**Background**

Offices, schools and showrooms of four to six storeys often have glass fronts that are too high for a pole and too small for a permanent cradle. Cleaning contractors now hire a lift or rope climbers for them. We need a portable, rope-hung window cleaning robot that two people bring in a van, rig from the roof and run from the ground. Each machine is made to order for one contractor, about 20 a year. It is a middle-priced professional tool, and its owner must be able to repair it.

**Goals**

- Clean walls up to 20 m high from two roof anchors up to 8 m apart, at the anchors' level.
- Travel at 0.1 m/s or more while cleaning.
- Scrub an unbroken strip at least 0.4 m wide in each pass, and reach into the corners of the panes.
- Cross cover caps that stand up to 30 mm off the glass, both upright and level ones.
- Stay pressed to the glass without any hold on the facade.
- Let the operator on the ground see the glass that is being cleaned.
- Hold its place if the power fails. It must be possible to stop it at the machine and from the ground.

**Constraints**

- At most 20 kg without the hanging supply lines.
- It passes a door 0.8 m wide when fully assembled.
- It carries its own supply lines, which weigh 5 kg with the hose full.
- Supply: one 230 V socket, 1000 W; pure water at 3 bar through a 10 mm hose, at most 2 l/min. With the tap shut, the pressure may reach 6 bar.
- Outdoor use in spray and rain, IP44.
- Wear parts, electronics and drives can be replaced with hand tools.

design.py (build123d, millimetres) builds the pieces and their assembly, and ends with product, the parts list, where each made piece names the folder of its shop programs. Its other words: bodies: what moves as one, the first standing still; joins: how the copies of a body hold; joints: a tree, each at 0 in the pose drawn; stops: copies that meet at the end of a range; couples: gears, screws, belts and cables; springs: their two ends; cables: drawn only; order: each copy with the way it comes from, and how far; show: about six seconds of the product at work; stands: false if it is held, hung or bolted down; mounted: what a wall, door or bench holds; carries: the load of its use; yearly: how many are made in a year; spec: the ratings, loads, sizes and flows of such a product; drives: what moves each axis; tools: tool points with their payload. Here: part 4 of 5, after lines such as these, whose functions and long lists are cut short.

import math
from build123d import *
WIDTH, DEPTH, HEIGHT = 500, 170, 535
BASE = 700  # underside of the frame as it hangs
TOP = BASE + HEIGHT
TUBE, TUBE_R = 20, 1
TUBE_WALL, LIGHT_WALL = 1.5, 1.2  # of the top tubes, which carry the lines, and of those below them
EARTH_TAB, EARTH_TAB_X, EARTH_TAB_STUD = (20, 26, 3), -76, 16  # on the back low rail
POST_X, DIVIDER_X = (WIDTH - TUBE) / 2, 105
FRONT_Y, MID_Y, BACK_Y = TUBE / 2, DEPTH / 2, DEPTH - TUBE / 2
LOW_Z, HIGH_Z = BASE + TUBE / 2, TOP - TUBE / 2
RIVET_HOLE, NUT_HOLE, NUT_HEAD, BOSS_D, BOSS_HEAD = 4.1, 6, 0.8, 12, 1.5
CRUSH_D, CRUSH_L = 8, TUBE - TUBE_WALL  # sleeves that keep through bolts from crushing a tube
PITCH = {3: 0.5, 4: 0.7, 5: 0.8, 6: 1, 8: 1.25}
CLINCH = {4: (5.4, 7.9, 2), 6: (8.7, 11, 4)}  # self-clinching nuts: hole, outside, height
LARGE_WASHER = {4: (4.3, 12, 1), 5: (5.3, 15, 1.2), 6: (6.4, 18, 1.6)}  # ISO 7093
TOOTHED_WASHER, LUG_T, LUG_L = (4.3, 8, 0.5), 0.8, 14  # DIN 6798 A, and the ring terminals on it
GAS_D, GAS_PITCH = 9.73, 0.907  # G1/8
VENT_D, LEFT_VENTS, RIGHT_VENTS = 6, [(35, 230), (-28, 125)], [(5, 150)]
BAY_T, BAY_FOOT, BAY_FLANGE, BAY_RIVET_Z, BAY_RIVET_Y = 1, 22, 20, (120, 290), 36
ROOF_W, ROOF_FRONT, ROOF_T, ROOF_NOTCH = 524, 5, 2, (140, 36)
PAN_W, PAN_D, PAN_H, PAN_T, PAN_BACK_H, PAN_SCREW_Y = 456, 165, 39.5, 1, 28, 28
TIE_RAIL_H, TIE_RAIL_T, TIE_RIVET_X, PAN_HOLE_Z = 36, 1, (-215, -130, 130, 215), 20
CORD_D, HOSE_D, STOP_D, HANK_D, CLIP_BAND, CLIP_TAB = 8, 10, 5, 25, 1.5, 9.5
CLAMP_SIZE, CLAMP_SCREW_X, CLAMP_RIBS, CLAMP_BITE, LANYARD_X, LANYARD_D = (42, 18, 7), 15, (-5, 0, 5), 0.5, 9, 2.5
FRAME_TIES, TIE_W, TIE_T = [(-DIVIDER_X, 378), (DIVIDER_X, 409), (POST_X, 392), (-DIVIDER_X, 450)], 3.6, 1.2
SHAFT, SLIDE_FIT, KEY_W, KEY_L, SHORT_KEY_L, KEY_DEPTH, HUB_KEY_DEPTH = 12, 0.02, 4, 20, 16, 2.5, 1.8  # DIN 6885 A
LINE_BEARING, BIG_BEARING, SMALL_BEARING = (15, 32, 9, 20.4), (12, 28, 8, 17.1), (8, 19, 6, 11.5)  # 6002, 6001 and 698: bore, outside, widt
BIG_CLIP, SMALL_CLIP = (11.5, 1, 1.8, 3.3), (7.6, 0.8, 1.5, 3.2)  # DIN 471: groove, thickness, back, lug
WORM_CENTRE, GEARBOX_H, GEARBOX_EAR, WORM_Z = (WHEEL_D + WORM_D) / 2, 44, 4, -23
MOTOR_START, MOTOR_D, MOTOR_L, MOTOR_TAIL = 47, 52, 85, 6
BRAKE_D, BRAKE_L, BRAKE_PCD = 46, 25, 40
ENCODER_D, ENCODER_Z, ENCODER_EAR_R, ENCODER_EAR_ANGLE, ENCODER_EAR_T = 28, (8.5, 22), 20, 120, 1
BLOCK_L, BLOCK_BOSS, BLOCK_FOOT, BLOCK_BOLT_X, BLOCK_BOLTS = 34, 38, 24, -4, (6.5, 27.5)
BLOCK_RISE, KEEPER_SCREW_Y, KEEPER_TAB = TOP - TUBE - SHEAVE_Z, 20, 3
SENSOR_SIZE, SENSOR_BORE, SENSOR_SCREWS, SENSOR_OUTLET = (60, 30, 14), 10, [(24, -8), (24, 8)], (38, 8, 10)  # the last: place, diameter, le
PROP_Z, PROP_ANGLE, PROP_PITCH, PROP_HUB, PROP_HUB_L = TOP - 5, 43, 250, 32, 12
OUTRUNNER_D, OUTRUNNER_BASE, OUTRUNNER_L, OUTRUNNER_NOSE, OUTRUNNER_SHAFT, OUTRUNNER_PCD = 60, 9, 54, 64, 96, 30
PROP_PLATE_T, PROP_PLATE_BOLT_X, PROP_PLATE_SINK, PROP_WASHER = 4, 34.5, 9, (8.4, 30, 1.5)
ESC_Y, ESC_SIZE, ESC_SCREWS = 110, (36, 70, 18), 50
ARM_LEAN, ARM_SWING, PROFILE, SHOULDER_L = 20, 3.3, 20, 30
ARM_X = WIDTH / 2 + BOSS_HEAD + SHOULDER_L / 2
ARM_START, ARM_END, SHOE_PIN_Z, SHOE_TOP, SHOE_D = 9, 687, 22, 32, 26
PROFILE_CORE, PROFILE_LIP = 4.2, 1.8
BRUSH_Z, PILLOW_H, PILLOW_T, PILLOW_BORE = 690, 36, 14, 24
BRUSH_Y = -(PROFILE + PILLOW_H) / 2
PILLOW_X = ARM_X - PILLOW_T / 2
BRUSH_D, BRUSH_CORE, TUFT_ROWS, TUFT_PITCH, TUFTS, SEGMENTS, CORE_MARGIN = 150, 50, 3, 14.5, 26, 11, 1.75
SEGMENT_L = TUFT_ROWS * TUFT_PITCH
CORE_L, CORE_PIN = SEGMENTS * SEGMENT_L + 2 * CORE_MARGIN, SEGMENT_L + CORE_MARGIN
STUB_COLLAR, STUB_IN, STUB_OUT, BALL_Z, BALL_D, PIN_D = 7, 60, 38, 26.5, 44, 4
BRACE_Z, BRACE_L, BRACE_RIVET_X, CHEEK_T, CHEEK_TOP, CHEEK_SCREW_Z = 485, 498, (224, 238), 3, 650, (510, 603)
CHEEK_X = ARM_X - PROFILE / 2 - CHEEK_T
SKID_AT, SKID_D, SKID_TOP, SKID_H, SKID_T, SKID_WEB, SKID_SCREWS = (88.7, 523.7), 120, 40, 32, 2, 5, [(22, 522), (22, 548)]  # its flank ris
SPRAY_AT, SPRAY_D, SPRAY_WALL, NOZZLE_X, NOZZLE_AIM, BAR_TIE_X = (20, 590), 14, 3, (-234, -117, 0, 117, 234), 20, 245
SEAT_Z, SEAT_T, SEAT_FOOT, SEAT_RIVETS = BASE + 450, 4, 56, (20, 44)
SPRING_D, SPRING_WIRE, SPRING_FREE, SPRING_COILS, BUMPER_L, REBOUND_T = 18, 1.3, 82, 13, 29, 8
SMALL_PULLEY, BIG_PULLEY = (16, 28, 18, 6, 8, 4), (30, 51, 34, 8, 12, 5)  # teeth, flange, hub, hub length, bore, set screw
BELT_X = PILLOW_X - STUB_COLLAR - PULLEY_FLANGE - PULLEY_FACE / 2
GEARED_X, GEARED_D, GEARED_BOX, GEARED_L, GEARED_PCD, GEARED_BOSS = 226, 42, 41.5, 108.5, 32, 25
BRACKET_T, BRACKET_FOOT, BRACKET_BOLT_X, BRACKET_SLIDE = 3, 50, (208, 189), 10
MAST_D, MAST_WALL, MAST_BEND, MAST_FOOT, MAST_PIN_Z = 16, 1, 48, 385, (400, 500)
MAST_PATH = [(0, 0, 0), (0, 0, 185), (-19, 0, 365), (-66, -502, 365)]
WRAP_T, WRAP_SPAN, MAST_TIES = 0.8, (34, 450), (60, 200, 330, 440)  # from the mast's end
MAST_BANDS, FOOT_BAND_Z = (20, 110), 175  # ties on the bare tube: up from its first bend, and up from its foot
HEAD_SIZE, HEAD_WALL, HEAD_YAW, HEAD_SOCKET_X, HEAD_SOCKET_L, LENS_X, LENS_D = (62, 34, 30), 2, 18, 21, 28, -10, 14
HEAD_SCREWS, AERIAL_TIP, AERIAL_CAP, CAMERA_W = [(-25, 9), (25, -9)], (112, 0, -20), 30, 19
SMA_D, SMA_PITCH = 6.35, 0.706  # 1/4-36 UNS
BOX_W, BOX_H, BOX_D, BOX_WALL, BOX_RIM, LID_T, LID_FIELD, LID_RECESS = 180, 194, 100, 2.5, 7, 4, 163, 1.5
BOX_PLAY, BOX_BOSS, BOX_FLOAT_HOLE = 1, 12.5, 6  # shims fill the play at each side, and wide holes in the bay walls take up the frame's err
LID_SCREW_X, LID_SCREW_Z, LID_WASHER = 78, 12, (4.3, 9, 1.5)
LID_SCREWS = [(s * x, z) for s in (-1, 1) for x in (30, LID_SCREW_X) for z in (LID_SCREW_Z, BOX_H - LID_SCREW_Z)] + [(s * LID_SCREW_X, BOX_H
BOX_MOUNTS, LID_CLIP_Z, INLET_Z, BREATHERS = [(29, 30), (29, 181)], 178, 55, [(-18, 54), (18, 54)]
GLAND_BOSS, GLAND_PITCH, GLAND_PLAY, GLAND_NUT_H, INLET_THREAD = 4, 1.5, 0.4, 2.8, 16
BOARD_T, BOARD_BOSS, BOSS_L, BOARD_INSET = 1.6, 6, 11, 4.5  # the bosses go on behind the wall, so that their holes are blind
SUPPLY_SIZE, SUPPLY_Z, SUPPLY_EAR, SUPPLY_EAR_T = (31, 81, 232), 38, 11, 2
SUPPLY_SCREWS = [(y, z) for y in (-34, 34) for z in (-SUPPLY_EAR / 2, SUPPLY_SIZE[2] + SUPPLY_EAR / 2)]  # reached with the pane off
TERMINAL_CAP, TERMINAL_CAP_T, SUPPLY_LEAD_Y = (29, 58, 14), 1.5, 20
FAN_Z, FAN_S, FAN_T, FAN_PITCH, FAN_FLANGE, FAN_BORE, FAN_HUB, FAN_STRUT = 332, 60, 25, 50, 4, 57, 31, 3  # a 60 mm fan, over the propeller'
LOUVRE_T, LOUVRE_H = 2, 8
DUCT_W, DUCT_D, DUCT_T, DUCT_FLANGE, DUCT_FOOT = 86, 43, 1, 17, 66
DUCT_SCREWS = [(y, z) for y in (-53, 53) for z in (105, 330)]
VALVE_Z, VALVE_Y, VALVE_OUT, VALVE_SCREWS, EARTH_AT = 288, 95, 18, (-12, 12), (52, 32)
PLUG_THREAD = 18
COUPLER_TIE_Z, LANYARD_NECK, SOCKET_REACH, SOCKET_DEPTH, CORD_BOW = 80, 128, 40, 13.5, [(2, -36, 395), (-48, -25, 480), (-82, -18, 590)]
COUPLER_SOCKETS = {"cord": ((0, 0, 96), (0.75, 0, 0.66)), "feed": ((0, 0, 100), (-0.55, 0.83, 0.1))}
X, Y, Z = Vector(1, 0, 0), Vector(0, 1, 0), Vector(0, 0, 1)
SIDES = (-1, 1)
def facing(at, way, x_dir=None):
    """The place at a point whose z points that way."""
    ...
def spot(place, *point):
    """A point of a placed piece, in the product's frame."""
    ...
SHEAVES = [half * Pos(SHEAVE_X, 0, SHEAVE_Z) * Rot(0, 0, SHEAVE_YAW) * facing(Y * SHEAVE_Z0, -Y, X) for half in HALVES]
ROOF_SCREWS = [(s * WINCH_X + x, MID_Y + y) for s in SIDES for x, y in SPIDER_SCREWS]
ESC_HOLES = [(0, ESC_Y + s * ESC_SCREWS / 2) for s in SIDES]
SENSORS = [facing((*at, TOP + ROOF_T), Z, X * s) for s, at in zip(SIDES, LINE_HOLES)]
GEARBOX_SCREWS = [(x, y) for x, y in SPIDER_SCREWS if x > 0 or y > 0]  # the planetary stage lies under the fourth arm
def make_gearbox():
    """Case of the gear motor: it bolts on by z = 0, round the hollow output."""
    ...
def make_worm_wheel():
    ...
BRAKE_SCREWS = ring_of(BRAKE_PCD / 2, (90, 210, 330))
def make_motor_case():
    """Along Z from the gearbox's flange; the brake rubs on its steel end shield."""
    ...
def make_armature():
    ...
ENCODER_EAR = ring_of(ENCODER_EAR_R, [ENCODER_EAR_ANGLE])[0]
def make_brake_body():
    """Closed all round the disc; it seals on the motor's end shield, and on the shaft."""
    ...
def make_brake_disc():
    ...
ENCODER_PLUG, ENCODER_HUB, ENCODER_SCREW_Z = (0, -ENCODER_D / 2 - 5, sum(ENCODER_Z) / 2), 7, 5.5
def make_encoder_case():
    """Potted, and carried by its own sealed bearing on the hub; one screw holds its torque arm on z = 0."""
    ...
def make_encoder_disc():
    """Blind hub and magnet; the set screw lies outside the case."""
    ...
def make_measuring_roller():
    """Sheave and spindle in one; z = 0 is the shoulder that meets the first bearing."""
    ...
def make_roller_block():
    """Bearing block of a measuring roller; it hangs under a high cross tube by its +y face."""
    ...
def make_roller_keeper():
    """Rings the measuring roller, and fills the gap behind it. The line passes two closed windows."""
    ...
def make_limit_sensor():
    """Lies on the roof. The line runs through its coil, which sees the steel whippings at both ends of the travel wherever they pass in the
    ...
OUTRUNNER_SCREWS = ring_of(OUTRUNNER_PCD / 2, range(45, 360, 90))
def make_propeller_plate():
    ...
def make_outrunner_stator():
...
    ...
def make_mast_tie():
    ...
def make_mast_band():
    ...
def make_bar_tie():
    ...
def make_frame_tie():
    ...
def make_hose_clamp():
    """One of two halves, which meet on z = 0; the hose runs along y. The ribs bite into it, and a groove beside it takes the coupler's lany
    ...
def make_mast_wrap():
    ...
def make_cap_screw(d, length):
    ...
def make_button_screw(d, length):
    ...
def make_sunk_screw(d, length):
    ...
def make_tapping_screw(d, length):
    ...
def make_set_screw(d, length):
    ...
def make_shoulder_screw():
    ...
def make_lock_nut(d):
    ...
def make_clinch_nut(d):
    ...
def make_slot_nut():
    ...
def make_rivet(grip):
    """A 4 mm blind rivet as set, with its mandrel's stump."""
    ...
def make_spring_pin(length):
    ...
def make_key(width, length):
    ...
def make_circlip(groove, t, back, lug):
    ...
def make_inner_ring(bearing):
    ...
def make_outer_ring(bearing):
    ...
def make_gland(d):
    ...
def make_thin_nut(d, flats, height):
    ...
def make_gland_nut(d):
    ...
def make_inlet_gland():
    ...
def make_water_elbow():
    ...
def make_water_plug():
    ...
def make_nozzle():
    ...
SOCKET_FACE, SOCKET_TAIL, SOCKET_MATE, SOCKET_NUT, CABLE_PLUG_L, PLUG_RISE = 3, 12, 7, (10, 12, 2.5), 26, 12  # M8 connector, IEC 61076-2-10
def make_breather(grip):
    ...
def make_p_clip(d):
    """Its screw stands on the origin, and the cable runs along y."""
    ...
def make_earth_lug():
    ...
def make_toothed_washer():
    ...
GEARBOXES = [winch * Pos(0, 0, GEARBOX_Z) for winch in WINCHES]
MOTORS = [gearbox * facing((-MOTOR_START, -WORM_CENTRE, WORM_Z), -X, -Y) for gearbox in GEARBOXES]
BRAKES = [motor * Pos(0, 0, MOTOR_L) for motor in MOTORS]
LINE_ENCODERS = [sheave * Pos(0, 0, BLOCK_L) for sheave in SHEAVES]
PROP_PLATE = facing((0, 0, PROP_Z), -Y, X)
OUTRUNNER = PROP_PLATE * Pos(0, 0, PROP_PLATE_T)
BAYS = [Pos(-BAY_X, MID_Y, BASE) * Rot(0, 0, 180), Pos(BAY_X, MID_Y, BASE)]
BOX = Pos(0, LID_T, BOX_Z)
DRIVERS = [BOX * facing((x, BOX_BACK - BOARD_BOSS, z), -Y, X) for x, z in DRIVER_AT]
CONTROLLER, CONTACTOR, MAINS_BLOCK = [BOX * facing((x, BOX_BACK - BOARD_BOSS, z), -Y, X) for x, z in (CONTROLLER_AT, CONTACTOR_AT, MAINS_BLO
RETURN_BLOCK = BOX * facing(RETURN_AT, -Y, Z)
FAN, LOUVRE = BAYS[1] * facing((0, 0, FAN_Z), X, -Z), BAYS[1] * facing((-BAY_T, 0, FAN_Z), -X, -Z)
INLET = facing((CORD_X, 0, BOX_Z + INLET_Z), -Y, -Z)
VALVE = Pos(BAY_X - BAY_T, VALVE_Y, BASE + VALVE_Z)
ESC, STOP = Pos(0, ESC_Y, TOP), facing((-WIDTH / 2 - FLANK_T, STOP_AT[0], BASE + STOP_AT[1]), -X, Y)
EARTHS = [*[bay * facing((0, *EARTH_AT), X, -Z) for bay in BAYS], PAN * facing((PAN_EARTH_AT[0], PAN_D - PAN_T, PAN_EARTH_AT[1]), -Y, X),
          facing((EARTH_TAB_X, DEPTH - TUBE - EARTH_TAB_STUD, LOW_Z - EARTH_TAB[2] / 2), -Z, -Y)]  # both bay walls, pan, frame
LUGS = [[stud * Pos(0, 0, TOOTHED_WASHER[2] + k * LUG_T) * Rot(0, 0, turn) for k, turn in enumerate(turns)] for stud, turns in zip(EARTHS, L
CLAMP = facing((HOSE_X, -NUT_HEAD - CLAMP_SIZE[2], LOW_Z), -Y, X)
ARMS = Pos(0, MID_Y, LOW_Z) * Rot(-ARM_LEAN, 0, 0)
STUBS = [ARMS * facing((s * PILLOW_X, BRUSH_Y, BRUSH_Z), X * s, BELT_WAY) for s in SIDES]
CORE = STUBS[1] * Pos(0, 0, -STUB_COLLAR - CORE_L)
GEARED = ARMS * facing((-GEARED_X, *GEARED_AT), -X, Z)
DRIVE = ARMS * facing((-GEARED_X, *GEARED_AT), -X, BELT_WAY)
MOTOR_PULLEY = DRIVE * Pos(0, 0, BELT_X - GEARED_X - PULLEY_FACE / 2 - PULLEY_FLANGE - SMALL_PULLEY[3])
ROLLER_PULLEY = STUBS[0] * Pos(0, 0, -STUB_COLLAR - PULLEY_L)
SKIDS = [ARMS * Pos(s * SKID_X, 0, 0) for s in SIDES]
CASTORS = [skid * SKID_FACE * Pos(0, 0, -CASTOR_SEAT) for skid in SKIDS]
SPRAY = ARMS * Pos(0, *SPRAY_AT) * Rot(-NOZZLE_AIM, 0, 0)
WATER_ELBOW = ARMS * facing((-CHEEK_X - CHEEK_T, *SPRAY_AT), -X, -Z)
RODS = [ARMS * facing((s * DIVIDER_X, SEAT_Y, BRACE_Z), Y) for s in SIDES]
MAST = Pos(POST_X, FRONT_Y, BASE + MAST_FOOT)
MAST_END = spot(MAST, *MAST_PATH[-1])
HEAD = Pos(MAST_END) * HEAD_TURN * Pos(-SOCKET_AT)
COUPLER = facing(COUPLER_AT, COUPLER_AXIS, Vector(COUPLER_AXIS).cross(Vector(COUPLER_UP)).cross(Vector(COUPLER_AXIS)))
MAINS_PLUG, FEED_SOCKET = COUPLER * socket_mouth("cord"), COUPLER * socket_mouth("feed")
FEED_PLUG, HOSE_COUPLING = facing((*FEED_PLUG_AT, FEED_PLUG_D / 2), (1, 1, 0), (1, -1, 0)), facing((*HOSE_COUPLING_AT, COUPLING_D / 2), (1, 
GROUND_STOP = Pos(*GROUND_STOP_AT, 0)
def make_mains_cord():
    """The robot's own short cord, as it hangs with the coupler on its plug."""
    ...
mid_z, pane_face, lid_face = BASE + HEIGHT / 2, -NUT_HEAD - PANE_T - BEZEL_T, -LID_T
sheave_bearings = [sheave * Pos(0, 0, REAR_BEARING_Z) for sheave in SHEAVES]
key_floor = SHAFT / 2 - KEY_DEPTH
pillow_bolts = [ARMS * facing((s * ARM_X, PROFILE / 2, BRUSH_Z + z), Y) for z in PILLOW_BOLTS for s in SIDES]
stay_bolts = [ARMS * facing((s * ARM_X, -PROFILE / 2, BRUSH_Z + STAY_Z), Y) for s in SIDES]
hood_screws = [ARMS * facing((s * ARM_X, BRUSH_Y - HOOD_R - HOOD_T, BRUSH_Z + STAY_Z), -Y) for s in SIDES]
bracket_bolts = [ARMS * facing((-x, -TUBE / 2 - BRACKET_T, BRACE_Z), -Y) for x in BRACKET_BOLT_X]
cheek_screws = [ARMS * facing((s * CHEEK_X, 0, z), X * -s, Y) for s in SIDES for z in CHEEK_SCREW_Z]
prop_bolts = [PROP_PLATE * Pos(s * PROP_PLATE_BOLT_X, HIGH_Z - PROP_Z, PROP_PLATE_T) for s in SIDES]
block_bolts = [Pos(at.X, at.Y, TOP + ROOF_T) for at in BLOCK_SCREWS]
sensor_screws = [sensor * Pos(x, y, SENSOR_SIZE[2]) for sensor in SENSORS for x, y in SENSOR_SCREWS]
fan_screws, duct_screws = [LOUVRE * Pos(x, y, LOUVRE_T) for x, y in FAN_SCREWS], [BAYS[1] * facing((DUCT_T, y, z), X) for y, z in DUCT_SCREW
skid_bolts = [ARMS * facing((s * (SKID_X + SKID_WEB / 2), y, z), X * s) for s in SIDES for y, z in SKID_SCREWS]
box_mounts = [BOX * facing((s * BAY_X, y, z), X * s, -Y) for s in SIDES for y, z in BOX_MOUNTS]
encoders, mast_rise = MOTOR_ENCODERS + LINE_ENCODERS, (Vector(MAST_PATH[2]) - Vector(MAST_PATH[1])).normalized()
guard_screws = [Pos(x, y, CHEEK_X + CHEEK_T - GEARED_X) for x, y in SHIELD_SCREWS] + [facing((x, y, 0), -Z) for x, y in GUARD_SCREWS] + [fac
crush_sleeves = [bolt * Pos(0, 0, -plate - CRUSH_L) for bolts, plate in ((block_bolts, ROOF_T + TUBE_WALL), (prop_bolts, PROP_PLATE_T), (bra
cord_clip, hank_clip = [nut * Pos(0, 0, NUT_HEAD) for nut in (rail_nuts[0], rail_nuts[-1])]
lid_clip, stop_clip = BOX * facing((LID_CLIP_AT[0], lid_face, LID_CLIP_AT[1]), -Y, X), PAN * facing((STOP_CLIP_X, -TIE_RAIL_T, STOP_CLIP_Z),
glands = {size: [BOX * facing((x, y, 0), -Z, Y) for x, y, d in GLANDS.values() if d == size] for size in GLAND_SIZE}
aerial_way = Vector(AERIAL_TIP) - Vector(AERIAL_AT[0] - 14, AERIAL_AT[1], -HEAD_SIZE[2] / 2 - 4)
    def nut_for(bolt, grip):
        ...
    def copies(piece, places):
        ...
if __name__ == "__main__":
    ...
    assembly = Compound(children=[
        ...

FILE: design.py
        *copies(make_gearbox(), GEARBOXES),  # Gearbox
        *copies(make_worm_wheel(), GEARBOXES),  # Worm wheel
        *copies(make_motor_case(), MOTORS),  # Motor case
        *copies(make_armature(), MOTORS),  # Armature
        *copies(make_cap_screw(4, 12), [gearbox * facing((x, y, -GEARBOX_EAR), -Z) for gearbox in GEARBOXES for x, y in GEARBOX_SCREWS]),  # Gearbox screw
        *copies(make_key(2, 8), [brake * facing((MOTOR_TAIL / 2 - 1.2, 0, 4.5), X, Z) for brake in BRAKES]),  # Brake key
        *copies(make_brake_body(), BRAKES),  # Brake body
        *copies(make_brake_disc(), BRAKES),  # Brake disc
        *copies(make_cap_screw(3, 30), [brake * Pos(x, y, BRAKE_L) for brake in BRAKES for x, y in BRAKE_SCREWS]),  # Brake screw
        *copies(make_encoder_case(), encoders),  # Encoder case
        *copies(make_encoder_disc(), encoders),  # Encoder disc
        *copies(make_set_screw(3, 4), [place * facing((MOTOR_TAIL / 2 + 4, 0, ENCODER_SCREW_Z), X) for place in encoders]),  # Encoder set screw
        *copies(make_cap_screw(3, 6), [place * Pos(*ENCODER_EAR, ENCODER_EAR_T) for place in encoders]),  # Encoder screw
        *copies(make_button_screw(4, 10), [Pos(x, y, TOP + ROOF_T) for x, y in ROOF_SCREWS]),  # Winch screw
        *copies(make_roller_block(), SHEAVES),  # Roller block
        *copies(make_roller_keeper(), SHEAVES),  # Roller keeper
        *copies(make_button_screw(4, 10), [sheave * facing((-BLOCK_BOSS / 2 - KEEPER_TAB, KEEPER_SCREW_Y, BLOCK_L / 2), -X) for sheave in SHEAVES]),  # Keeper screw
        *copies(make_limit_sensor(), SENSORS),  # Limit sensor
        *copies(make_button_screw(4, 25), sensor_screws),  # Sensor screw
        *copies(make_lock_nut(4), [nut_for(screw, SENSOR_SIZE[2] + ROOF_T) for screw in sensor_screws]),  # Sensor nut
        *copies(make_measuring_roller(), SHEAVES),  # Measuring roller
        *copies(make_outer_ring(LINE_BEARING), SHEAVES),  # Line bearing outer
        *copies(make_inner_ring(LINE_BEARING), SHEAVES),  # Line bearing inner
        *copies(make_outer_ring(SMALL_BEARING), sheave_bearings),  # Sheave bearing outer
        *copies(make_inner_ring(SMALL_BEARING), sheave_bearings),  # Sheave bearing inner
        *copies(make_circlip(*SMALL_CLIP), LINE_ENCODERS),  # Sheave circlip
        *copies(make_button_screw(5, 30), block_bolts),  # Block bolt
        *copies(sleeve(5.3, CRUSH_D, CRUSH_L), crush_sleeves),  # Crush sleeve
        # propeller
        PROP_PLATE * make_propeller_plate(),  # Propeller plate-1
        OUTRUNNER * make_outrunner_stator(),  # Outrunner stator-1
        OUTRUNNER * make_outrunner_bell(),  # Outrunner bell-1
        *copies(make_sunk_screw(4, 10), [PROP_PLATE * facing((x, y, 0), -Z) for x, y in OUTRUNNER_SCREWS]),  # Outrunner screw
        *copies(make_button_screw(5, 35), prop_bolts),  # Plate bolt
        *copies(make_lock_nut(5), [nut_for(bolt, PROP_PLATE_T + TUBE) for bolt in prop_bolts]),  # Plate nut
        OUTRUNNER * Pos(0, 0, OUTRUNNER_NOSE) * Rot(0, 0, PROP_ANGLE) * make_propeller(),  # Propeller-1
        OUTRUNNER * Pos(0, 0, OUTRUNNER_NOSE + PROP_HUB_L) * sleeve(*PROP_WASHER),  # Propeller washer-1
        OUTRUNNER * Pos(0, 0, OUTRUNNER_NOSE + PROP_HUB_L + PROP_WASHER[2]) * make_lock_nut(8),  # Propeller nut-1
        ESC * make_speed_controller(),  # Speed controller-1
        *copies(make_button_screw(4, 8), [Pos(x, y, TOP + ROOF_T) for x, y in ESC_HOLES]),  # Speed controller screw
        STOP * make_stop_button(),  # Stop button-1
        STOP * make_stop_contacts(),  # Stop contacts-1
        # arms
        *copies(make_arm(), [ARMS * Pos(s * ARM_X, 0, 0) for s in SIDES]),  # Arm
        *copies(make_arm_shoe(), [ARMS * Pos(s * ARM_X, 0, 0) for s in SIDES]),  # Arm shoe
        *copies(make_spring_pin(24), [ARMS * facing((s * ARM_X, 0, SHOE_PIN_Z), Y) for s in SIDES]),  # Shoe pin
        *copies(make_shoulder_screw(), [facing((s * (WIDTH / 2 + BOSS_HEAD), MID_Y, LOW_Z), X * s) for s in SIDES]),  # Pivot screw
        ARMS * Pos(0, 0, BRACE_Z) * make_brace(),  # Brace-1
        ARMS * make_left_cheek(),  # Left cheek-1
        ARMS * make_right_cheek(),  # Right cheek-1
        *copies(make_rivet(CHEEK_T + TUBE_WALL), [ARMS * facing((s * x, TUBE / 2 + CHEEK_T, BRACE_Z), Y) for s in SIDES for x in BRACE_RIVET_X]),  # Brace rivet
        *copies(make_button_screw(5, 8), cheek_screws),  # Cheek screw
        *copies(make_slot_nut(), [screw * Pos(0, 0, -CHEEK_T - PROFILE_LIP) for screw in cheek_screws]),  # Slot nut
        *copies(make_skid(), SKIDS),  # Skid
        *copies(make_castor_cup(), CASTORS),  # Castor cup
        *copies(make_castor_ball(), [castor * Pos(0, 0, CASTOR_CENTRE) for castor in CASTORS]),  # Castor ball
        *copies(make_button_screw(4, 16), skid_bolts),  # Skid bolt
        *copies(make_lock_nut(4), [nut_for(bolt, SKID_WEB + CHEEK_T) for bolt in skid_bolts]),  # Skid nut
        *copies(make_arm_cap(), [ARMS * Pos(s * ARM_X, 0, ARM_END) for s in SIDES]),  # Arm cap
        SPRAY * make_spray_bar(),  # Spray bar-1
        *copies(make_nozzle(), [SPRAY * Pos(x, 0, SPRAY_D / 2) for x in NOZZLE_X]),  # Nozzle
        ARMS * facing((BAR_TIE_X, *SPRAY_AT), X, (0, -1, 1)) * make_bar_tie(),  # Bar tie-1
        WATER_ELBOW * make_water_elbow(),  # Water elbow-1
        ARMS * facing((CHEEK_X + CHEEK_T, *SPRAY_AT), X) * make_water_plug(),  # Water plug-1
        *copies(make_spring_seat(), [Pos(s * DIVIDER_X, DEPTH, SEAT_Z) for s in SIDES]),  # Spring seat
        *copies(make_rivet(SEAT_T + LIGHT_WALL), [facing((s * DIVIDER_X, DEPTH + SEAT_T, SEAT_Z - z), Y) for s in SIDES for z in SEAT_RIVETS]),  # Seat rivet
        *copies(make_clinch_nut(6), [nut_for(place, SEAT_T) for place in RODS]),  # Seat nut
        *copies(make_thin_nut(6, 10, 3), [nut_for(place, SEAT_T + CLINCH[6][2]) for place in RODS]),  # Jam nut
        *copies(make_arm_spring(), RODS),  # Arm spring
        *copies(make_bumper(), RODS),  # Bumper
        *copies(make_rebound_pad(), [place * Pos(0, 0, SPRING_L + TUBE) for place in RODS]),  # Rebound pad
        *copies(sleeve(*LARGE_WASHER[6]), [place * Pos(0, 0, SPRING_L + TUBE + REBOUND_T) for place in RODS]),  # Rebound washer
        *copies(make_cap_screw(6, 100), [place * Pos(0, 0, SPRING_L + TUBE + REBOUND_T + LARGE_WASHER[6][2]) for place in RODS]),  # Spring bolt
        # roller
        *copies(make_pillow(), [ARMS * facing((s * PILLOW_X, BRUSH_Y, BRUSH_Z), X * s, Z) for s in SIDES]),  # Pillow
        *copies(make_outer_ring(BIG_BEARING), STUBS),  # Roller bearing outer
        *copies(make_inner_ring(BIG_BEARING), STUBS),  # Roller bearing inner
        *copies(make_pillow_seal(), [place * Pos(0, 0, PILLOW_T) for place in STUBS]),  # Pillow seal
        *copies(sleeve(*LARGE_WASHER[5]), pillow_bolts),  # Pillow washer
        *copies(make_cap_screw(5, 30), [bolt * Pos(0, 0, LARGE_WASHER[5][2]) for bolt in pillow_bolts]),  # Pillow bolt
        *copies(make_cap_screw(5, 45), stay_bolts),  # Stay bolt
        *copies(make_hood_stay(), [nut_for(bolt, PILLOW_H) for bolt in stay_bolts]),  # Hood stay
        ARMS * Pos(0, BRUSH_Y, BRUSH_Z) * make_hood(),  # Hood-1
        *copies(sleeve(*LARGE_WASHER[5]), hood_screws),  # Hood washer
        *copies(make_button_screw(5, 12), [screw * Pos(0, 0, LARGE_WASHER[5][2]) for screw in hood_screws]),  # Hood screw
        STUBS[0] * make_drive_stub(),  # Drive stub-1
        STUBS[1] * make_idle_stub(),  # Idle stub-1
        CORE * make_brush_core(),  # Brush core-1
        *copies(make_tuft_rows(), [CORE * Pos(0, 0, CORE_MARGIN + k * SEGMENT_L) * Rot(0, 0, k * 180 / TUFTS) for k in range(SEGMENTS)]),  # Tuft rows
        *copies(make_spring_pin(45), [CORE * facing((0, 0, z), Y) for z in (CORE_PIN, CORE_L - CORE_PIN)]),  # Core pin
        *copies(make_end_brush(), [place * Pos(0, 0, BALL_Z) for place in STUBS]),  # End brush
        *copies(make_spring_pin(40), [place * facing((0, 0, BALL_Z), Y) for place in STUBS]),  # End pin
        ROLLER_PULLEY * make_roller_pulley(),  # Roller pulley-1
        STUBS[0] * facing((key_floor, 0, PULLEY_KEY_Z), X, Z) * make_key(KEY_W, SHORT_KEY_L),  # Pulley key-1
        ROLLER_PULLEY * facing((key_floor + KEY_W + 8, 0, BIG_PULLEY[3] / 2), X) * make_set_screw(5, 8),  # Roller set screw-1

        DRIVE * Pos(0, 0, BELT_X - GEARED_X) * make_belt(),  # Belt-1
        MOTOR_PULLEY * make_motor_pulley(),  # Motor pulley-1
        MOTOR_PULLEY * facing((8, 0, SMALL_PULLEY[3] / 2), X) * make_set_screw(4, 5),  # Motor set screw-1
        GEARED * make_geared_motor(),  # Roller motor-1
        DRIVE * make_geared_shaft(),  # Roller motor shaft-1
        ARMS * make_motor_bracket(),  # Motor bracket-1
        DRIVE * make_belt_guard(),  # Belt guard-1
        DRIVE * make_belt_shield(),  # Belt shield-1
        *copies(make_tapping_screw(2.9, 9.5), [DRIVE * place for place in guard_screws]),  # Guard screw
        *copies(make_button_screw(4, 10), [GEARED * Pos(x, y, BRACKET_T) for x, y in GEARED_SCREWS]),  # Roller motor screw
        *copies(make_button_screw(5, 35), bracket_bolts),  # Bracket bolt
        *copies(make_lock_nut(5), [nut_for(bolt, BRACKET_T + TUBE) for bolt in bracket_bolts]),  # Bracket nut
        # mast
        MAST * make_mast(),  # Mast-1
        *copies(make_spring_pin(24), [facing((POST_X, FRONT_Y, BASE + z), X) for z in MAST_PIN_Z]),  # Mast pin
        facing(MAST_END - MAST_WAY * WRAP_SPAN[0], -MAST_WAY) * make_mast_wrap(),  # Mast wrap-1
        *copies(make_mast_tie(), [facing(MAST_END - MAST_WAY * s, MAST_WAY, -Z) for s in MAST_TIES]),  # Mast tie
        *copies(make_mast_band(), [MAST * facing(Vector(MAST_PATH[1]) + mast_rise * s, mast_rise, Y) for s in MAST_BANDS] + [MAST * Pos(0, 0, FOOT_BAND_Z) * Rot(0, 0, 180)]),  # Mast band
        *copies(make_frame_tie(), [Pos(x, FRONT_Y, BASE + z) for x, z in FRAME_TIES]),  # Frame tie
        HEAD * make_head_case(),  # Head case-1
        facing(MAST_END - MAST_WAY * HEAD_PIN, Z) * make_spring_pin(24),  # Head pin-1
        HEAD * Pos(0, -HEAD_SIZE[1] / 2, 0) * make_head_lid(),  # Head lid-1
        *copies(make_tapping_screw(2.9, 9.5), [HEAD * facing((x, -HEAD_SIZE[1] / 2 - HEAD_WALL, z), -Y) for x, z in HEAD_SCREWS]),  # Head screw
        HEAD * Pos(LENS_X, HEAD_SIZE[1] / 2 - HEAD_WALL, 0) * make_camera(),  # Camera-1
        HEAD * Pos(AERIAL_AT) * make_aerial(),  # Aerial-1
        HEAD * facing(Vector(AERIAL_AT) + X * HEAD_WALL, X) * make_thin_nut(SMA_D, 8, 1.6),  # Aerial nut-1
        HEAD * facing(AERIAL_TIP, aerial_way) * make_aerial_cap(),  # Aerial cap-1
        # electrics and water
        BOX * make_control_box(),  # Control box-1
        BOX * make_box_gasket(),  # Box gasket-1
        BOX * make_box_lid(),  # Box lid-1
        *copies(sleeve(*LID_WASHER), [BOX * facing((x, lid_face, z), -Y) for x, z in LID_SCREWS]),  # Lid washer
        *copies(make_tapping_screw(4.2, 16), [BOX * facing((x, lid_face - LID_WASHER[2], z), -Y) for x, z in LID_SCREWS]),  # Lid screw
        *copies(make_breather(LID_T - LID_RECESS), [BOX * facing((x, lid_face, z), -Y) for x, z in BREATHERS]),  # Breather
        *copies(make_tapping_screw(4.2, 13), [mount * Pos(0, 0, LARGE_WASHER[4][2]) for mount in box_mounts] + [lid_clip * Pos(0, 0, CLIP_BAND)]),  # Box screw
        *copies(sleeve(*LARGE_WASHER[4]), box_mounts),  # Box washer
        *copies(make_box_shim(), [mount * Pos(0, 0, -BAY_T - BOX_PLAY) for mount in box_mounts]),  # Box shim
        *copies(make_gland(16), glands[16]),  # Large gland
        *copies(make_gland(12), glands[12]),  # Small gland
        INLET * make_inlet_gland(),  # Inlet gland-1
        *copies(make_gland_nut(16), [nut_for(place, GLAND_BOSS) for place in glands[16] + [INLET]]),  # Large gland nut
        *copies(make_gland_nut(12), [nut_for(place, GLAND_BOSS) for place in glands[12]]),  # Small gland nut
        *copies(make_driver_board(), DRIVERS),  # Driver board
        CONTROLLER * make_controller_board(),  # Controller board-1
        CONTACTOR * make_contactor(),  # Contactor-1
        MAINS_BLOCK * make_mains_block(),  # Mains block-1
        RETURN_BLOCK * make_return_block(),  # Return block-1
        *copies(make_tapping_screw(2.9, 9.5), [BOX * facing(at - Y * 2, -Y) for at in RETURN_HOLES]),  # Return block screw
        *copies(make_tapping_screw(2.9, 9.5), [BOX * facing((x, BOX_BACK - BOARD_BOSS - BOARD_T, z), -Y) for x, z in BOARD_SCREWS + MODULE_HOLES]),  # Board screw
        *copies(make_power_supply(), [bay * Pos(0, 0, SUPPLY_Z) for bay in BAYS]),  # Power supply
        *copies(make_terminal_cap(), [bay * Pos(SUPPLY_EAR_T + TERMINAL_CAP[0] / 2, 0, SUPPLY_Z) for bay in BAYS]),  # Terminal cap
        *copies(make_clinch_nut(4), [bay * facing((-BAY_T, y, SUPPLY_Z + z), -X) for bay in BAYS for y, z in SUPPLY_SCREWS]),  # Supply nut
        *copies(make_button_screw(4, 6), [bay * facing((SUPPLY_EAR_T, y, SUPPLY_Z + z), X) for bay in BAYS for y, z in SUPPLY_SCREWS]),  # Supply screw
        FAN * make_fan_frame(),  # Fan frame-1
        FAN * make_fan_rotor(),  # Fan rotor-1
        LOUVRE * make_louvre(),  # Louvre-1
        *copies(make_button_screw(4, 16), fan_screws),  # Louvre screw
        *copies(make_lock_nut(4), [nut_for(screw, LOUVRE_T + BAY_T + FAN_FLANGE) for screw in fan_screws]),  # Louvre nut
        BAYS[1] * make_air_duct(),  # Air duct-1
        *copies(sleeve(*LARGE_WASHER[4]), duct_screws),  # Duct washer
        *copies(make_button_screw(4, 6), [screw * Pos(0, 0, LARGE_WASHER[4][2]) for screw in duct_screws]),  # Duct screw
        *copies(make_clinch_nut(4), [nut_for(screw, DUCT_T + BAY_T) for screw in duct_screws]),  # Duct nut
        *copies(make_toothed_washer(), EARTHS),  # Earth washer
        *copies(make_earth_lug(), [lug for stack in LUGS for lug in stack]),  # Earth lug
        *copies(make_button_screw(4, 12), [nut_for(stud, t) for stud, t in zip(EARTHS, (BAY_T, BAY_T, PAN_T, EARTH_TAB[2]))]),  # Earth screw
        *copies(make_lock_nut(4), [stack[-1] * Pos(0, 0, LUG_T) for stack in LUGS]),  # Earth nut
        VALVE * make_valve(),  # Water valve-1
        *copies(make_button_screw(4, 8), [VALVE * facing((BAY_T, y, 0), X) for y in VALVE_SCREWS]),  # Valve screw
        cord_clip * make_p_clip(CORD_D),  # Cord clip-1
        *copies(make_hose_clamp(), [CLAMP * Rot(0, 180, 0), CLAMP]),  # Hose clamp
        *copies(make_button_screw(4, 25), [CLAMP * Pos(s * CLAMP_SCREW_X, 0, CLAMP_SIZE[2]) for s in SIDES]),  # Clamp screw
        lid_clip * make_p_clip(HOSE_D),  # Hose clip-1
        hank_clip * make_p_clip(HANK_D),  # Hank clip-1
        stop_clip * make_p_clip(STOP_D),  # Stop cable clip-1
        *copies(make_button_screw(4, 12), [clip * Pos(0, 0, CLIP_BAND) for clip in (cord_clip, hank_clip, stop_clip)]),  # Clip screw
        nut_for(stop_clip, TIE_RAIL_T + PAN_T) * make_clinch_nut(4),  # Clip nut-1
        COUPLER * make_coupler(),  # Coupler-1
        MAINS_PLUG * make_mains_plug(),  # Mains plug-1
        Pos(0, 0, 0) * make_mains_cord(),  # Mains cord-1
        COUPLER * Pos(0, 0, COUPLER_TIE_Z) * make_coupler_tie(),  # Coupler tie-1
        FEED_SOCKET * make_gland(16),  # Feed gland-1
        FEED_PLUG * make_feed_plug(),  # Feed plug-1
        HOSE_COUPLING * make_hose_coupling(),  # Hose coupling-1
        GROUND_STOP * make_ground_stop(),  # Ground stop-1
    ])

# What the product is made of

TUBE_ALLOY, SHEET_ALLOY, PLATE_ALLOY, STAINLESS = "aluminium 6063-T6", "aluminium 5052-H32", "aluminium 6061-T6", "stainless steel 304"
BRIGHT, BLACK, WHITE, DARK, PALE = "aluminium", "black paint", "white paint", "black plastic", "#c9c6c4 plastic"
FRAME_TUBES = ["Front low rail", "Back low rail", "Front high rail", "Back high rail", "Left post", "Mast post", "Back post", "Front divider", "Back divider",
               "Low cross tube", "Mid cross tube", "High cross tube", "Line post"]
GEAR_MOTOR = "worm gear motor 24 V 100 W, 4500 rpm, gearbox 120:1 (planetary 3:1, worm 40:1 of module 1.25), 15 N m, hollow output 12, rear shaft 6, IP54"
BRAKE = "spring-applied brake 24 V 7 W, 0.5 N m, bore 6, enclosed, with shaft seal, IP65"
ENCODER = "magnetic encoder 5 V 0.15 W, absolute multi-turn without battery, serial and A/B outputs, blind bore 6, potted, IP67"
GEARED_MOTOR = "planetary gear motor 24 V 70 W, 19:1, 1.1 N m at 315 rpm, 42 mm, splash-proof"
OUTRUNNER_MOTOR = "brushless outrunner motor 60 mm, 24 V 700 W, 180 rpm/V, rainproof, with potted windings"
CASTOR, TOP_SHEAVE = "ball castor 15, body 24, acetal ball in a pressed stainless cup, self-draining", "rope sheave 30 x 8, acetal on a sealed stainless ball bearing, bore 6"
ROLLER_BRUSH, BUTTON = "roller brush 150 x 480, nylon 0.3 on a PP core, bore 12", "emergency stop switch, 22 mm hole, 40 mm head, 1 NC, 24 V 6 A, IP65"
MAINS_CORD = "mains cord H07RN-F 3 x 1, 230 V 10 A, with an earthed screw-locked plug, IP44"
SUPPLY_FAN, RIVET_NUT = "axial fan 60 x 60 x 25, 24 V, 38 m3/h", "rivet nut M4, flat head, for sheet to 3"
SPRINGY = {"material": "stainless spring steel 301", "finish": "stainless steel"}
A2 = {"material": STAINLESS, "finish": "stainless steel"}
S2RS = {"material": "stainless steel 420", "finish": "stainless steel"}  # all bearings are stainless, with contact seals on both sides (2RS)
SHORT_RIVET, LONG_RIVET = "blind rivet ISO 15977 4 x 6, aluminium", "blind rivet ISO 15977 4 x 8, aluminium"


def made(material, finish, *pieces):
    return {piece: {"folder": piece.lower().replace(" ", "_"), "material": material, "finish": finish} for piece in pieces}


def standard(name, *pieces, **more):
    return {piece: {"bought": name, **more} for piece in pieces}


def unit(name, piece, material, finish, grams, threads=(), **more):
    return {piece: {"bought": name, "material": material, "finish": finish, "grams": grams, **({"threads": list(threads)} if threads else {}), **more}}


def thread(d, start, way, length, male=False, pitch=None):
    return {"male": male, "d": d, "pitch": pitch or PITCH[d], "from": list(Vector(start)), "to": list(Vector(start) + way * length)}


def each(piece, first, last=None):
    """Names of a run of copies: each("Pin", 3) is the first three, each("Pin", 3, 4) the third and fourth."""
    return [f"{piece}-{k}" for k in (range(first, last + 1) if last else range(1, first + 1))]


PIECES = {
    **made(PLATE_ALLOY, BRIGHT, *FRAME_TUBES),  # 6061 keeps 115 MPa beside a weld
    **made(TUBE_ALLOY, BRIGHT, "Arm", "Brace"),
    **made(PLATE_ALLOY, BRIGHT, "Pivot boss", "Earth tab", "Spray bar", "Winch spacer", "Hood stay", "Measuring roller", "Roller block", "Spider", "Mast"),
    **made(PLATE_ALLOY, "black anodised", "Drum", "Pillow", "Line guide", "Propeller plate"),
    **made(SHEET_ALLOY, BRIGHT, "Tie rail", "Bay wall", "Fan wall", "Left cheek", "Right cheek", "Motor bracket", "Spring seat"),
    **made(SHEET_ALLOY, WHITE, "Roof", "Flank panel", "Stop panel"),
    **made(SHEET_ALLOY, "#1d1f1d paint", "Pan"),
    **made(SHEET_ALLOY, "#383c50 paint", "Bezel", "Bay lid"),
    **made(STAINLESS, "stainless steel", "Drum shaft", "Drive stub", "Idle stub", "Arm spring"),
    **made("PC", "#565e7e plastic", "Left pane", "Right pane"),
    **made("PP", PALE, "Back panel", "Lip", "Hood"),
    **made("PP V0", DARK, "Air duct"),
    **made("PA12", "#c9c6c4 paint", "Control box", "Box lid"),  # sealed with two-pack paint; the mains terminals have a V-0 case of their own
    **made("PA12", DARK, "Arm shoe", "Head case", "Head lid", "Belt guard", "Belt shield"),
    **made("PA12", DARK, "Drum shroud", "Roller keeper", "Top keeper", "Skid", "Hose clamp", "Terminal cap"),
    **made("rubber EPDM", "black rubber", "Bumper", "Rebound pad"),
    **made("foam", "black rubber", "Box gasket"),
    **made("FR4", "green", "Driver board", "Controller board"),
    # drives
    **unit(GEAR_MOTOR, "Gearbox", "aluminium A380", "dark grey paint", 310),
    **unit(GEAR_MOTOR, "Worm wheel", "phosphor bronze", "bronze", 190),
    **unit(GEAR_MOTOR, "Motor case", "mild steel S235", BLACK, 460, [thread(3, (x, y, MOTOR_L), -Z, 7) for x, y in BRAKE_SCREWS]),
    **unit(GEAR_MOTOR, "Armature", "steel C45", "steel", 370),
    **unit(BRAKE, "Brake body", "mild steel S235", "zinc steel", 190, [thread(3, (*ENCODER_EAR, BRAKE_L), -Z, 7)]),
    **unit(BRAKE, "Brake disc", "steel C45", "blackened steel", 13),
    **unit(ENCODER, "Encoder case", "PBT-GF30", DARK, 21),
    **unit(ENCODER, "Encoder disc", PLATE_ALLOY, BRIGHT, 5, [thread(3, (MOTOR_TAIL / 2, 0, ENCODER_SCREW_Z), X, ENCODER_HUB - MOTOR_TAIL / 2)]),
    **unit(OUTRUNNER_MOTOR, "Outrunner stator", PLATE_ALLOY, BLACK, 220, [thread(4, (x, y, 0), Z, 7.5) for x, y in OUTRUNNER_SCREWS]),
    **unit(OUTRUNNER_MOTOR, "Outrunner bell", "steel C45", BLACK, 160, [thread(8, (0, 0, OUTRUNNER_SHAFT), -Z, 22, male=True)]),
    **unit("propeller 500 x 250, two blades, carbon-filled nylon, bore 8", "Propeller", "PA6-GF30", "#23242a plastic", 95),
    **unit("brushless speed controller 24 V 40 A, potted", "Speed controller", PLATE_ALLOY, BLACK, 85, [thread(4, (0, y - ESC_Y, 0), -Z, 8) for _, y in ESC_HOLES]),
    **unit(GEARED_MOTOR, "Roller motor", "mild steel S235", "zinc steel", 630, [thread(4, (x, y, 0), -Z, 8) for x, y in GEARED_SCREWS]),
    **unit(GEARED_MOTOR, "Roller motor shaft", "steel C45", "steel", 12),
    **unit("toothed belt 10 T5 380, endless", "Belt", "rubber", "black rubber", 9, flexible=True),
    **unit("toothed pulley T5, 16 teeth, bore 8", "Motor pulley", PLATE_ALLOY, BRIGHT, 20, [thread(4, (SMALL_PULLEY[4] / 2, 0, SMALL_PULLEY[3] / 2), X, 5)]),
    **unit("toothed pulley T5, 30 teeth, bore 12, keyway", "Roller pulley", PLATE_ALLOY, BRIGHT, 80.5, [thread(5, (SHAFT / 2 + HUB_KEY_DEPTH, 0, BIG_PULLEY[3] / 2), X, 9.2)]),
    **unit(ROLLER_BRUSH, "Brush core", "PP", PALE, 330),
    **unit(ROLLER_BRUSH, "Tuft rows", "PA6", "#cfcbb8 plastic", 30),
    **unit("dome brush 150, nylon 0.3 on a PP hub, bore 12", "End brush", "PA6", "#cfcbb8 plastic", 75),
    **unit(CASTOR, "Castor cup", STAINLESS, "stainless steel", 20),
    **unit(CASTOR, "Castor ball", "acetal (POM)", "white plastic", 2.5),
    **unit(TOP_SHEAVE, "Top sheave", "acetal (POM)", DARK, 9),
    **unit(TOP_SHEAVE, "Top sleeve", STAINLESS, "stainless steel", 4),
    **unit("wire rope stay 2 mm, stainless, with two swaged eyes for M6, made to length", "Post stay", STAINLESS, "stainless steel", 11),
    **unit("braided UHMWPE line 2 mm, 30 m, 4 kN, with a whipping of magnetic stainless wire, 100 long, at each end of its travel", "Line coil", "HDPE", "#2a2a2e plastic", 66),
    **unit("rotary shaft seal 12 x 24 x 4.5, NBR, stainless spring", "Pillow seal", "rubber NBR", "black rubber", 3),
    **standard("BEARING 6001", "Drum bearing outer", "Drum bearing inner", "Roller bearing outer", "Roller bearing inner", **S2RS),
    **standard("BEARING 6002", "Line bearing outer", "Line bearing inner", **S2RS),
    **standard("BEARING 698", "Sheave bearing outer", "Sheave bearing inner", **S2RS),
    # electrics
    **unit("power supply 230 V to 24 V 500 W, semi-potted, with screw terminals; 500 W in moving air, 300 W in still air", "Power supply", PLATE_ALLOY, BRIGHT, 900),
    **unit(SUPPLY_FAN, "Fan frame", "PBT-GF30", DARK, 37.7),
    **unit(SUPPLY_FAN, "Fan rotor", "PBT-GF30", "dark grey plastic", 26),
    **unit("louvred filter grille 60 x 60 with mat, IP44", "Louvre", "ABS", DARK, 10),
    **unit("contactor, 2 poles, 24 V 40 A, coil 24 V 3 W", "Contactor", "PA6", "grey plastic", 120),
    **unit("mains terminal block 230 V with fuse T 6.3 A and filter, in a closed case", "Mains block", "PA6 V0", "grey plastic", 70),
    **unit("common terminal block, 7 x 6 mm2, 41 A", "Return block", "PA6", "blue plastic", 22),
    **unit(BUTTON, "Stop button", "PA6", "red plastic", 25),
    **unit(BUTTON, "Stop contacts", "PA6", DARK, 35),
    **unit("inductive ring sensor, bore 10, static, 24 V 0.3 W, PNP, normally closed, IP67; it sees a 2 mm steel ball", "Limit sensor", "PBT-GF30", DARK, 40),
    **unit("camera 1/3 inch with video transmitter, 5 V 2 W", "Camera", "ABS", DARK, 22),
    **unit("aerial 5.8 GHz, circular, with elbow plug", "Aerial", "copper", DARK, 9, [thread(SMA_D, (0, 0, 0), X, HEAD_WALL + 2, True, SMA_PITCH)]),
    **unit("SMA bulkhead nut 1/4-36", "Aerial nut", "brass C360", "nickel", 0.4, [thread(SMA_D, (0, 0, 0), Z, 1.6, pitch=SMA_PITCH)]),
    **unit("aerial 5.8 GHz, circular, with elbow plug", "Aerial cap", "ABS", "#8d8a96 plastic", 5),
    **unit("outdoor multi-way coupler 230 V 16 A, IP44", "Coupler", "PP", "#d8481c plastic", 260,
           [thread(d, socket_mouth(name).position, -Vector(COUPLER_SOCKETS[name][1]).normalized(), SOCKET_DEPTH, pitch=GLAND_PITCH) for name, d in (("cord", PLUG_THREAD), ("feed", 16))]),
    **unit(MAINS_CORD, "Mains plug", "PVC", DARK, 30, [thread(PLUG_THREAD, (0, 0, 0), -Z, 12, True, GLAND_PITCH)]),
    **unit(MAINS_CORD, "Mains cord", "rubber CR", "#6f7075 plastic", 45),
    **unit("ring terminal M4, 2.5 mm2", "Earth lug", "copper", "tin", 1),
    **standard("GLAND M16", "Large gland", "Feed gland", finish=DARK),
    **standard("GLAND M12", "Small gland"),
    **unit("elbow cable gland M16 x 1.5, nylon, IP68", "Inlet gland", "PA6", DARK, 12, [thread(INLET_THREAD, (0, 0, 0), -Z, 8, True, GLAND_PITCH)]),
    **unit("gland lock nut M16 x 1.5, nickel-plated brass", "Large gland nut", "brass C360", "nickel", 2.6, [thread(16, (0, 0, 0), Z, GLAND_NUT_H, pitch=GLAND_PITCH)]),
    **unit("gland lock nut M12 x 1.5, nickel-plated brass", "Small gland nut", "brass C360", "nickel", 1.9, [thread(12, (0, 0, 0), Z, GLAND_NUT_H, pitch=GLAND_PITCH)]),
    **unit("snap-in membrane vent for a 6 mm hole", "Breather", "PA6", DARK, 0.3),
    **unit("snap-in membrane vent for a 6 mm hole in thin sheet", "Pane breather", "PA6", DARK, 0.3),
    **unit("panel socket M8, 3 pins, 60 V 3 A, IP67", "Panel socket", "brass C360", "nickel", 6,
           [thread(SOCKET_NUT[0], (0, 0, 0), -Z, SOCKET_TAIL, True, 0.75), thread(8, (0, 0, SOCKET_FACE), -Z, SOCKET_MATE, pitch=1)]),
    **unit("thin nut M10 x 0.75", "Socket nut", "brass C360", "nickel", 1, [thread(SOCKET_NUT[0], (0, 0, 0), Z, SOCKET_NUT[2], pitch=0.75)]),
    **unit("moulded cable plug M8, 3 pins, 60 V 3 A, IP67", "Cable plug", "TPU", DARK, 6, [thread(8, (0, 0, 0), -Z, SOCKET_MATE - 1, True, 1)]),
    **unit("moulded elbow cable plug M8, 3 pins, 60 V 3 A, IP67", "Elbow plug", "TPU", DARK, 7, [thread(8, (0, 0, 0), -Z, SOCKET_MATE - 1, True, 1)]),
    **unit("mains plug 230 V 16 A, earthed, with a 30 mA residual-current switch", "Feed plug", "PP", "#d8481c plastic", 110),
    **unit("emergency stop station, 1 NC, with a spring-return key switch, 1 NO, 24 V 6 A, IP65", "Ground stop", "PC", "yellow plastic", 185),
    **unit("hose quick coupling for 10 mm tube", "Hose coupling", "acetal (POM)", "grey plastic", 25),
    # water
    **unit("solenoid valve 24 V 5 W, normally shut, 10 bar, push-in 10 and 8", "Water valve", "PA6-GF30", DARK, 130, [thread(4, (0, y, 0), -X, 8) for y in VALVE_SCREWS]),
    **unit("push-in swivel elbow G1/8 for 8 mm tube", "Water elbow", "PBT-GF30", DARK, 12, [thread(GAS_D, (0, 0, 0), -Z, 8, True, GAS_PITCH)]),
    **unit("blanking plug G1/8 with seal, stainless", "Water plug", STAINLESS, "stainless steel", 6, [thread(GAS_D, (0, 0, 0), -Z, 8, True, GAS_PITCH)]),
    **unit("flat fan nozzle M6 x 0.75, 110 degrees, 0.3 l/min at 3 bar", "Nozzle", STAINLESS, "stainless steel", 4, [thread(6, (0, 0, 0), -Z, 3.5, True, NOZZLE_PITCH)]),
    **unit("bulkhead hose nipple M10 x 1 with seal, for 7 mm bore", "Drain nipple", "acetal (POM)", DARK, 2, [thread(10, (0, 0, 0), -Z, 7, True, 1)]),
    **unit("bulkhead nut M10 x 1", "Drain nut", "acetal (POM)", DARK, 1, [thread(10, (0, 0, 0), Z, 4, False, 1)]),
    # fastenings; machine screws without a lock nut go in with medium threadlocker
    **standard("ISO7380 M4x6", "Supply screw", "Duct screw", **A2),
    **standard("ISO7380 M4x8", "Speed controller screw", "Valve screw", **A2),
    **standard("ISO7380 M4x10", "Winch screw", "Roller motor screw", "Keeper screw", **A2),
    **standard("ISO7380 M4x12", "Pan screw", "Clip screw", "Earth screw", **A2),
    **standard("ISO7380 M4x16", "Pane screw", "Skid bolt", "Louvre screw", **A2),
    **standard("ISO7380 M4x25", "Clamp screw", "Sensor screw", **A2),
    **standard("ISO7380 M5x8", "Cheek screw", **A2),
    **standard("ISO7380 M5x12", "Hood screw", **A2),
    **standard("ISO7380 M5x30", "Block bolt", **A2),
    **standard("ISO7380 M5x35", "Plate bolt", "Bracket bolt", **A2),
    **standard("ISO10642 M4x10", "Outrunner screw", **A2),
    **standard("ISO10642 M5x16", "Spacer screw", **A2),
    **standard("ISO4762 M3x6", "Encoder screw", **A2),
    **standard("ISO4762 M3x30", "Brake screw", **A2),
    **standard("ISO4762 M4x12", "Gearbox screw", **A2),
    **standard("ISO4762 M5x30", "Pillow bolt", **A2),
    **standard("ISO4762 M5x45", "Stay bolt", **A2),
    **standard("ISO4762 M6x25", "Top bolt", **A2),
    **standard("ISO4762 M6x100", "Spring bolt", **A2),
    **standard("ISO4026 M3x4", "Encoder set screw", **A2),
    **standard("ISO4026 M4x5", "Motor set screw", **A2),
    **standard("ISO4026 M5x8", "Roller set screw", **A2),
    **standard("ISO10511 M4", "Earth nut", "Skid nut", "Sensor nut", "Louvre nut", **A2),
    **standard("ISO7040 M5", "Plate nut", "Bracket nut", **A2),
    **standard("ISO7040 M8", "Propeller nut", **A2),
    **standard("large washer ISO 7093 M4", "Box washer", "Duct washer", **A2),
    **standard("toothed lock washer DIN 6798 A 4.3", "Earth washer", **SPRINGY),
    **standard("end cap for 20 x 20 profile, slot 6", "Arm cap", material="PA6", finish=DARK),
    **standard("neutral silicone sealant, laid as a fillet", "Bay seal", material="silicone", finish="black rubber"),
    **standard("slotted shim 14 x 32 x 1; 0.5 or 1.5 where the frame needs it", "Box shim", material="PP", finish=PALE),
    **standard("large washer ISO 7093 M5", "Pillow washer", "Hood washer", **A2),
    **standard("round spacer 8 x 5.3 x 18.5, aluminium", "Crush sleeve", material=PLATE_ALLOY, finish=BRIGHT),
    **standard("TAPPING 2.9x9.5", "Head screw", "Guard screw", "Board screw", "Return block screw", **A2),
    **standard("TAPPING 4.2x13", "Box screw", **A2),
    **standard("TAPPING 4.2x16", "Lid screw", **A2),
    **standard("sealing washer 4.3 x 9, stainless with a bonded EPDM face", "Lid washer", **A2),
    **standard("CLINCH M6", "Seat nut"),
    **standard("CLINCH M4", "Supply nut", "Duct nut", "Clip nut"),
    **standard("ISO4035 M6", "Jam nut", **A2),
    **unit("large washer ISO 7093 M6", "Rebound washer", STAINLESS, "stainless steel", 2.8),
    **unit("propeller washer 8.4 x 30 x 1.5", "Propeller washer", STAINLESS, "stainless steel", 8),
    **unit("shoulder screw ISO 7379 8 x 30, M6", "Pivot screw", STAINLESS, "stainless steel", 18, [thread(6, (0, 0, -2.6), -Z, 8.4, male=True)]),
    **unit(RIVET_NUT, "Rivet nut", "mild steel S235", "zinc steel", 1.1, [thread(4, (0, 0, -3.5), -Z, 4.5)], set=True),
    **unit(RIVET_NUT, "Hank nut", "mild steel S235", "zinc steel", 1.1, [thread(4, (0, 0, -3.5), -Z, 4.5)], set=True),
    **unit("slot nut M5 for slot 6", "Slot nut", "mild steel S235", "zinc steel", 2.5, [thread(5, (0, 0, 1), -Z, 4.6)]),
    **standard(SHORT_RIVET, "Bay rivet", "Flank rivet", "Back rivet", "Tie rail rivet", "Lip rivet", material=SHEET_ALLOY, finish=BRIGHT, set=True),
    **standard("closed-end blind rivet ISO 15973 4 x 8, aluminium", "Lid rivet", "Flange rivet", material=SHEET_ALLOY, finish=BRIGHT, set=True),
    **standard(LONG_RIVET, "Roof rivet", "Brace rivet", material=SHEET_ALLOY, finish=BRIGHT, set=True),
    **standard("blind rivet ISO 15977 4 x 10, aluminium", "Seat rivet", material=SHEET_ALLOY, finish=BRIGHT, set=True),
    **standard("spring pin ISO 8752 4 x 24", "Guide pin", "Keeper pin", "Shoe pin", "Mast pin", "Head pin", **SPRINGY),
    **standard("spring pin ISO 8752 4 x 40", "End pin", **SPRINGY),
    **standard("spring pin ISO 8752 4 x 45", "Core pin", **SPRINGY),
    **standard("key DIN 6885 A 4 x 4 x 16", "Pulley key", material="steel C45", finish="steel"),
    **standard("key DIN 6885 A 4 x 4 x 20", "Drum key", "Gear key", material="steel C45", finish="steel"),
    **standard("key DIN 6885 A 2 x 2 x 8", "Brake key", material="steel C45", finish="steel"),
    **standard("circlip DIN 471 12 x 1", "Drum circlip", **SPRINGY, flexible=True),
    **standard("circlip DIN 471 8 x 0.8", "Sheave circlip", **SPRINGY, flexible=True),
    **{piece: {"bought": f"rubber-lined P-clip {d} x 12, stainless", **A2}
       for piece, d in (("Cord clip", CORD_D), ("Hose clip", HOSE_D), ("Hank clip", HANK_D), ("Stop cable clip", STOP_D))},
    **unit("nylon cable tie 7.6 wide", "Coupler tie", "PA6", DARK, 4, flexible=True),
    **standard("nylon cable tie 3.6 wide", "Mast tie", "Mast band", "Frame tie", "Bar tie", material="PA6", finish=DARK, grams=0.5, flexible=True),
    **unit("adhesive PVC tape 25 wide, wound 0.8 thick", "Mast wrap", "PVC", "#2b2826 plastic", 20, flexible=True),
}

HANDS = (("left", 1), ("right", 2))  # with the number of that side's copies
BAY_WALLS, STUB_NAMES = ("Bay wall-1", "Fan wall-1"), ("Drive stub-1", "Idle stub-1")

BODIES = {
    "frame": [],
    "propeller": ["Outrunner bell-1", "Propeller-1", "Propeller washer-1", "Propeller nut-1"],
    "arms": ["Brace-1", "Left cheek-1", "Right cheek-1", "Spray bar-1", "Bar tie-1", "Water elbow-1", "Water plug-1", "Hood-1", "Belt-1", "Roller motor-1", "Motor bracket-1",
             "Belt guard-1", "Belt shield-1", *each("Guard screw", 5), *each("Crush sleeve", 7, 8), *each("Slot nut", 4), *each("Nozzle", len(NOZZLE_X))]
    + [copy for piece in ("Arm", "Arm shoe", "Shoe pin", "Skid", "Castor cup", "Arm cap", "Pillow", "Pillow seal", "Roller bearing outer", "Stay bolt", "Hood stay",
                          "Hood washer", "Hood screw", "Bracket bolt", "Bracket nut") for copy in each(piece, 2)]
    + [copy for piece in ("Brace rivet", "Cheek screw", "Skid bolt", "Skid nut", "Pillow washer", "Pillow bolt", "Roller motor screw") for copy in each(piece, 4)],
    "roller": ["Drive stub-1", "Idle stub-1", "Brush core-1", "Roller pulley-1", "Pulley key-1", "Roller set screw-1", *each("Tuft rows", SEGMENTS)]
    + [copy for piece in ("Core pin", "End brush", "End pin", "Roller bearing inner") for copy in each(piece, 2)],
    "roller motor": ["Roller motor shaft-1", "Motor pulley-1", "Motor set screw-1"],
    "fan": ["Fan rotor-1"],
}
JOINTS = [
    {"name": "propeller", "type": "hinge", "on": "frame", "moves": "propeller", "at": list(spot(OUTRUNNER, 0, 0, OUTRUNNER_NOSE)), "axis": [0, 1, 0]},
    {"name": "arms", "type": "hinge", "on": "frame", "moves": "arms", "at": list(ARMS.position), "axis": [1, 0, 0], "range": [0, ARM_SWING]},
    {"name": "roller", "type": "hinge", "on": "arms", "moves": "roller", "at": list(spot(ARMS, 0, BRUSH_Y, BRUSH_Z)), "axis": [1, 0, 0]},
    {"name": "roller motor", "type": "hinge", "on": "arms", "moves": "roller motor", "at": list(GEARED.position), "axis": [1, 0, 0]},
    {"name": "fan", "type": "hinge", "on": "frame", "moves": "fan", "at": list(FAN.position), "axis": [1, 0, 0]},
]
COUPLES = [{"follows": "roller motor", "drive": "roller", "between": ["Motor pulley-1", "Roller pulley-1"], "belt": "Belt-1"}]
JOINS = [[a, b, "weld"] for a, b in (
    *[(f"{side} {level} rail-1", f"{side} divider-{n}") for side in ("Front", "Back") for level in ("low", "high") for n in (1, 2)],
    *[(f"Front {level} rail-1", post) for level in ("low", "high") for post in ("Left post-1", "Mast post-1")],
    *[(f"Back {level} rail-1", post) for level in ("low", "high") for post in each("Back post", 2)],
    *[(f"{level} cross tube-{n}", post) for level in ("Low", "Mid") for n, front in ((1, "Left post-1"), (2, "Mast post-1")) for post in (front, f"Back post-{n}")],
    *[(f"High cross tube-{n}", f"{side} high rail-1") for side in ("Front", "Back") for n in (1, 2)],
    *[(post, "Front high rail-1") for post in each("Line post", 2)],
    *zip(each("Pivot boss", 2), each("Low cross tube", 2)),
    ("Earth tab-1", "Back low rail-1"),
)]
JOINS += [[nut, tube, "crimp"] for nut, tube in zip(each("Rivet nut", 23) + ["Hank nut-1"], [tube for tube in ("Front divider-1", "Left post-1", "Front divider-2", "Mast post-1") for _ in range(4)]
                                                    + ["Low cross tube-1"] * 2 + ["Low cross tube-2"] * 2 + ["Front low rail-1"] * 3 + ["Front high rail-1"])]
JOINS += [["Drive stub-1", "Roller bearing inner-1", "press"], ["Idle stub-1", "Roller bearing inner-2", "press"], ["Mast wrap-1", "Mast-1", "glue"], ["Coupler tie-1", "Coupler-1", "tie"],
          ["Mains cord-1", "Cord clip-1", "clamp"], ["Clip nut-1", "Pan-1", "press"], ["Head pin-1", "Mast-1", "press"], ["Head pin-1", "Head case-1", "press"],
          ["Camera-1", "Head case-1", "glue"]]  # bedded in silicone, which also seals the head's lid and lead
JOINS += [[tie_copy, "Mast wrap-1", "tie"] for tie_copy in each("Mast tie", len(MAST_TIES))]
JOINS += [[band, "Mast-1", "tie"] for band in each("Mast band", len(MAST_BANDS) + 1)] + [["Frame tie-3", "Mast post-1", "tie"], ["Frame tie-4", "Front divider-1", "tie"], ["Bar tie-1", "Spray bar-1", "tie"]]
JOINS += [[vent, sheet, "snap"] for vent, sheet in zip(each("Pane breather", 3), ["Left pane-1"] * len(LEFT_VENTS) + ["Right pane-1"])]
JOINS += [[nut, "Fan wall-1", "press"] for nut in each("Duct nut", len(DUCT_SCREWS))]
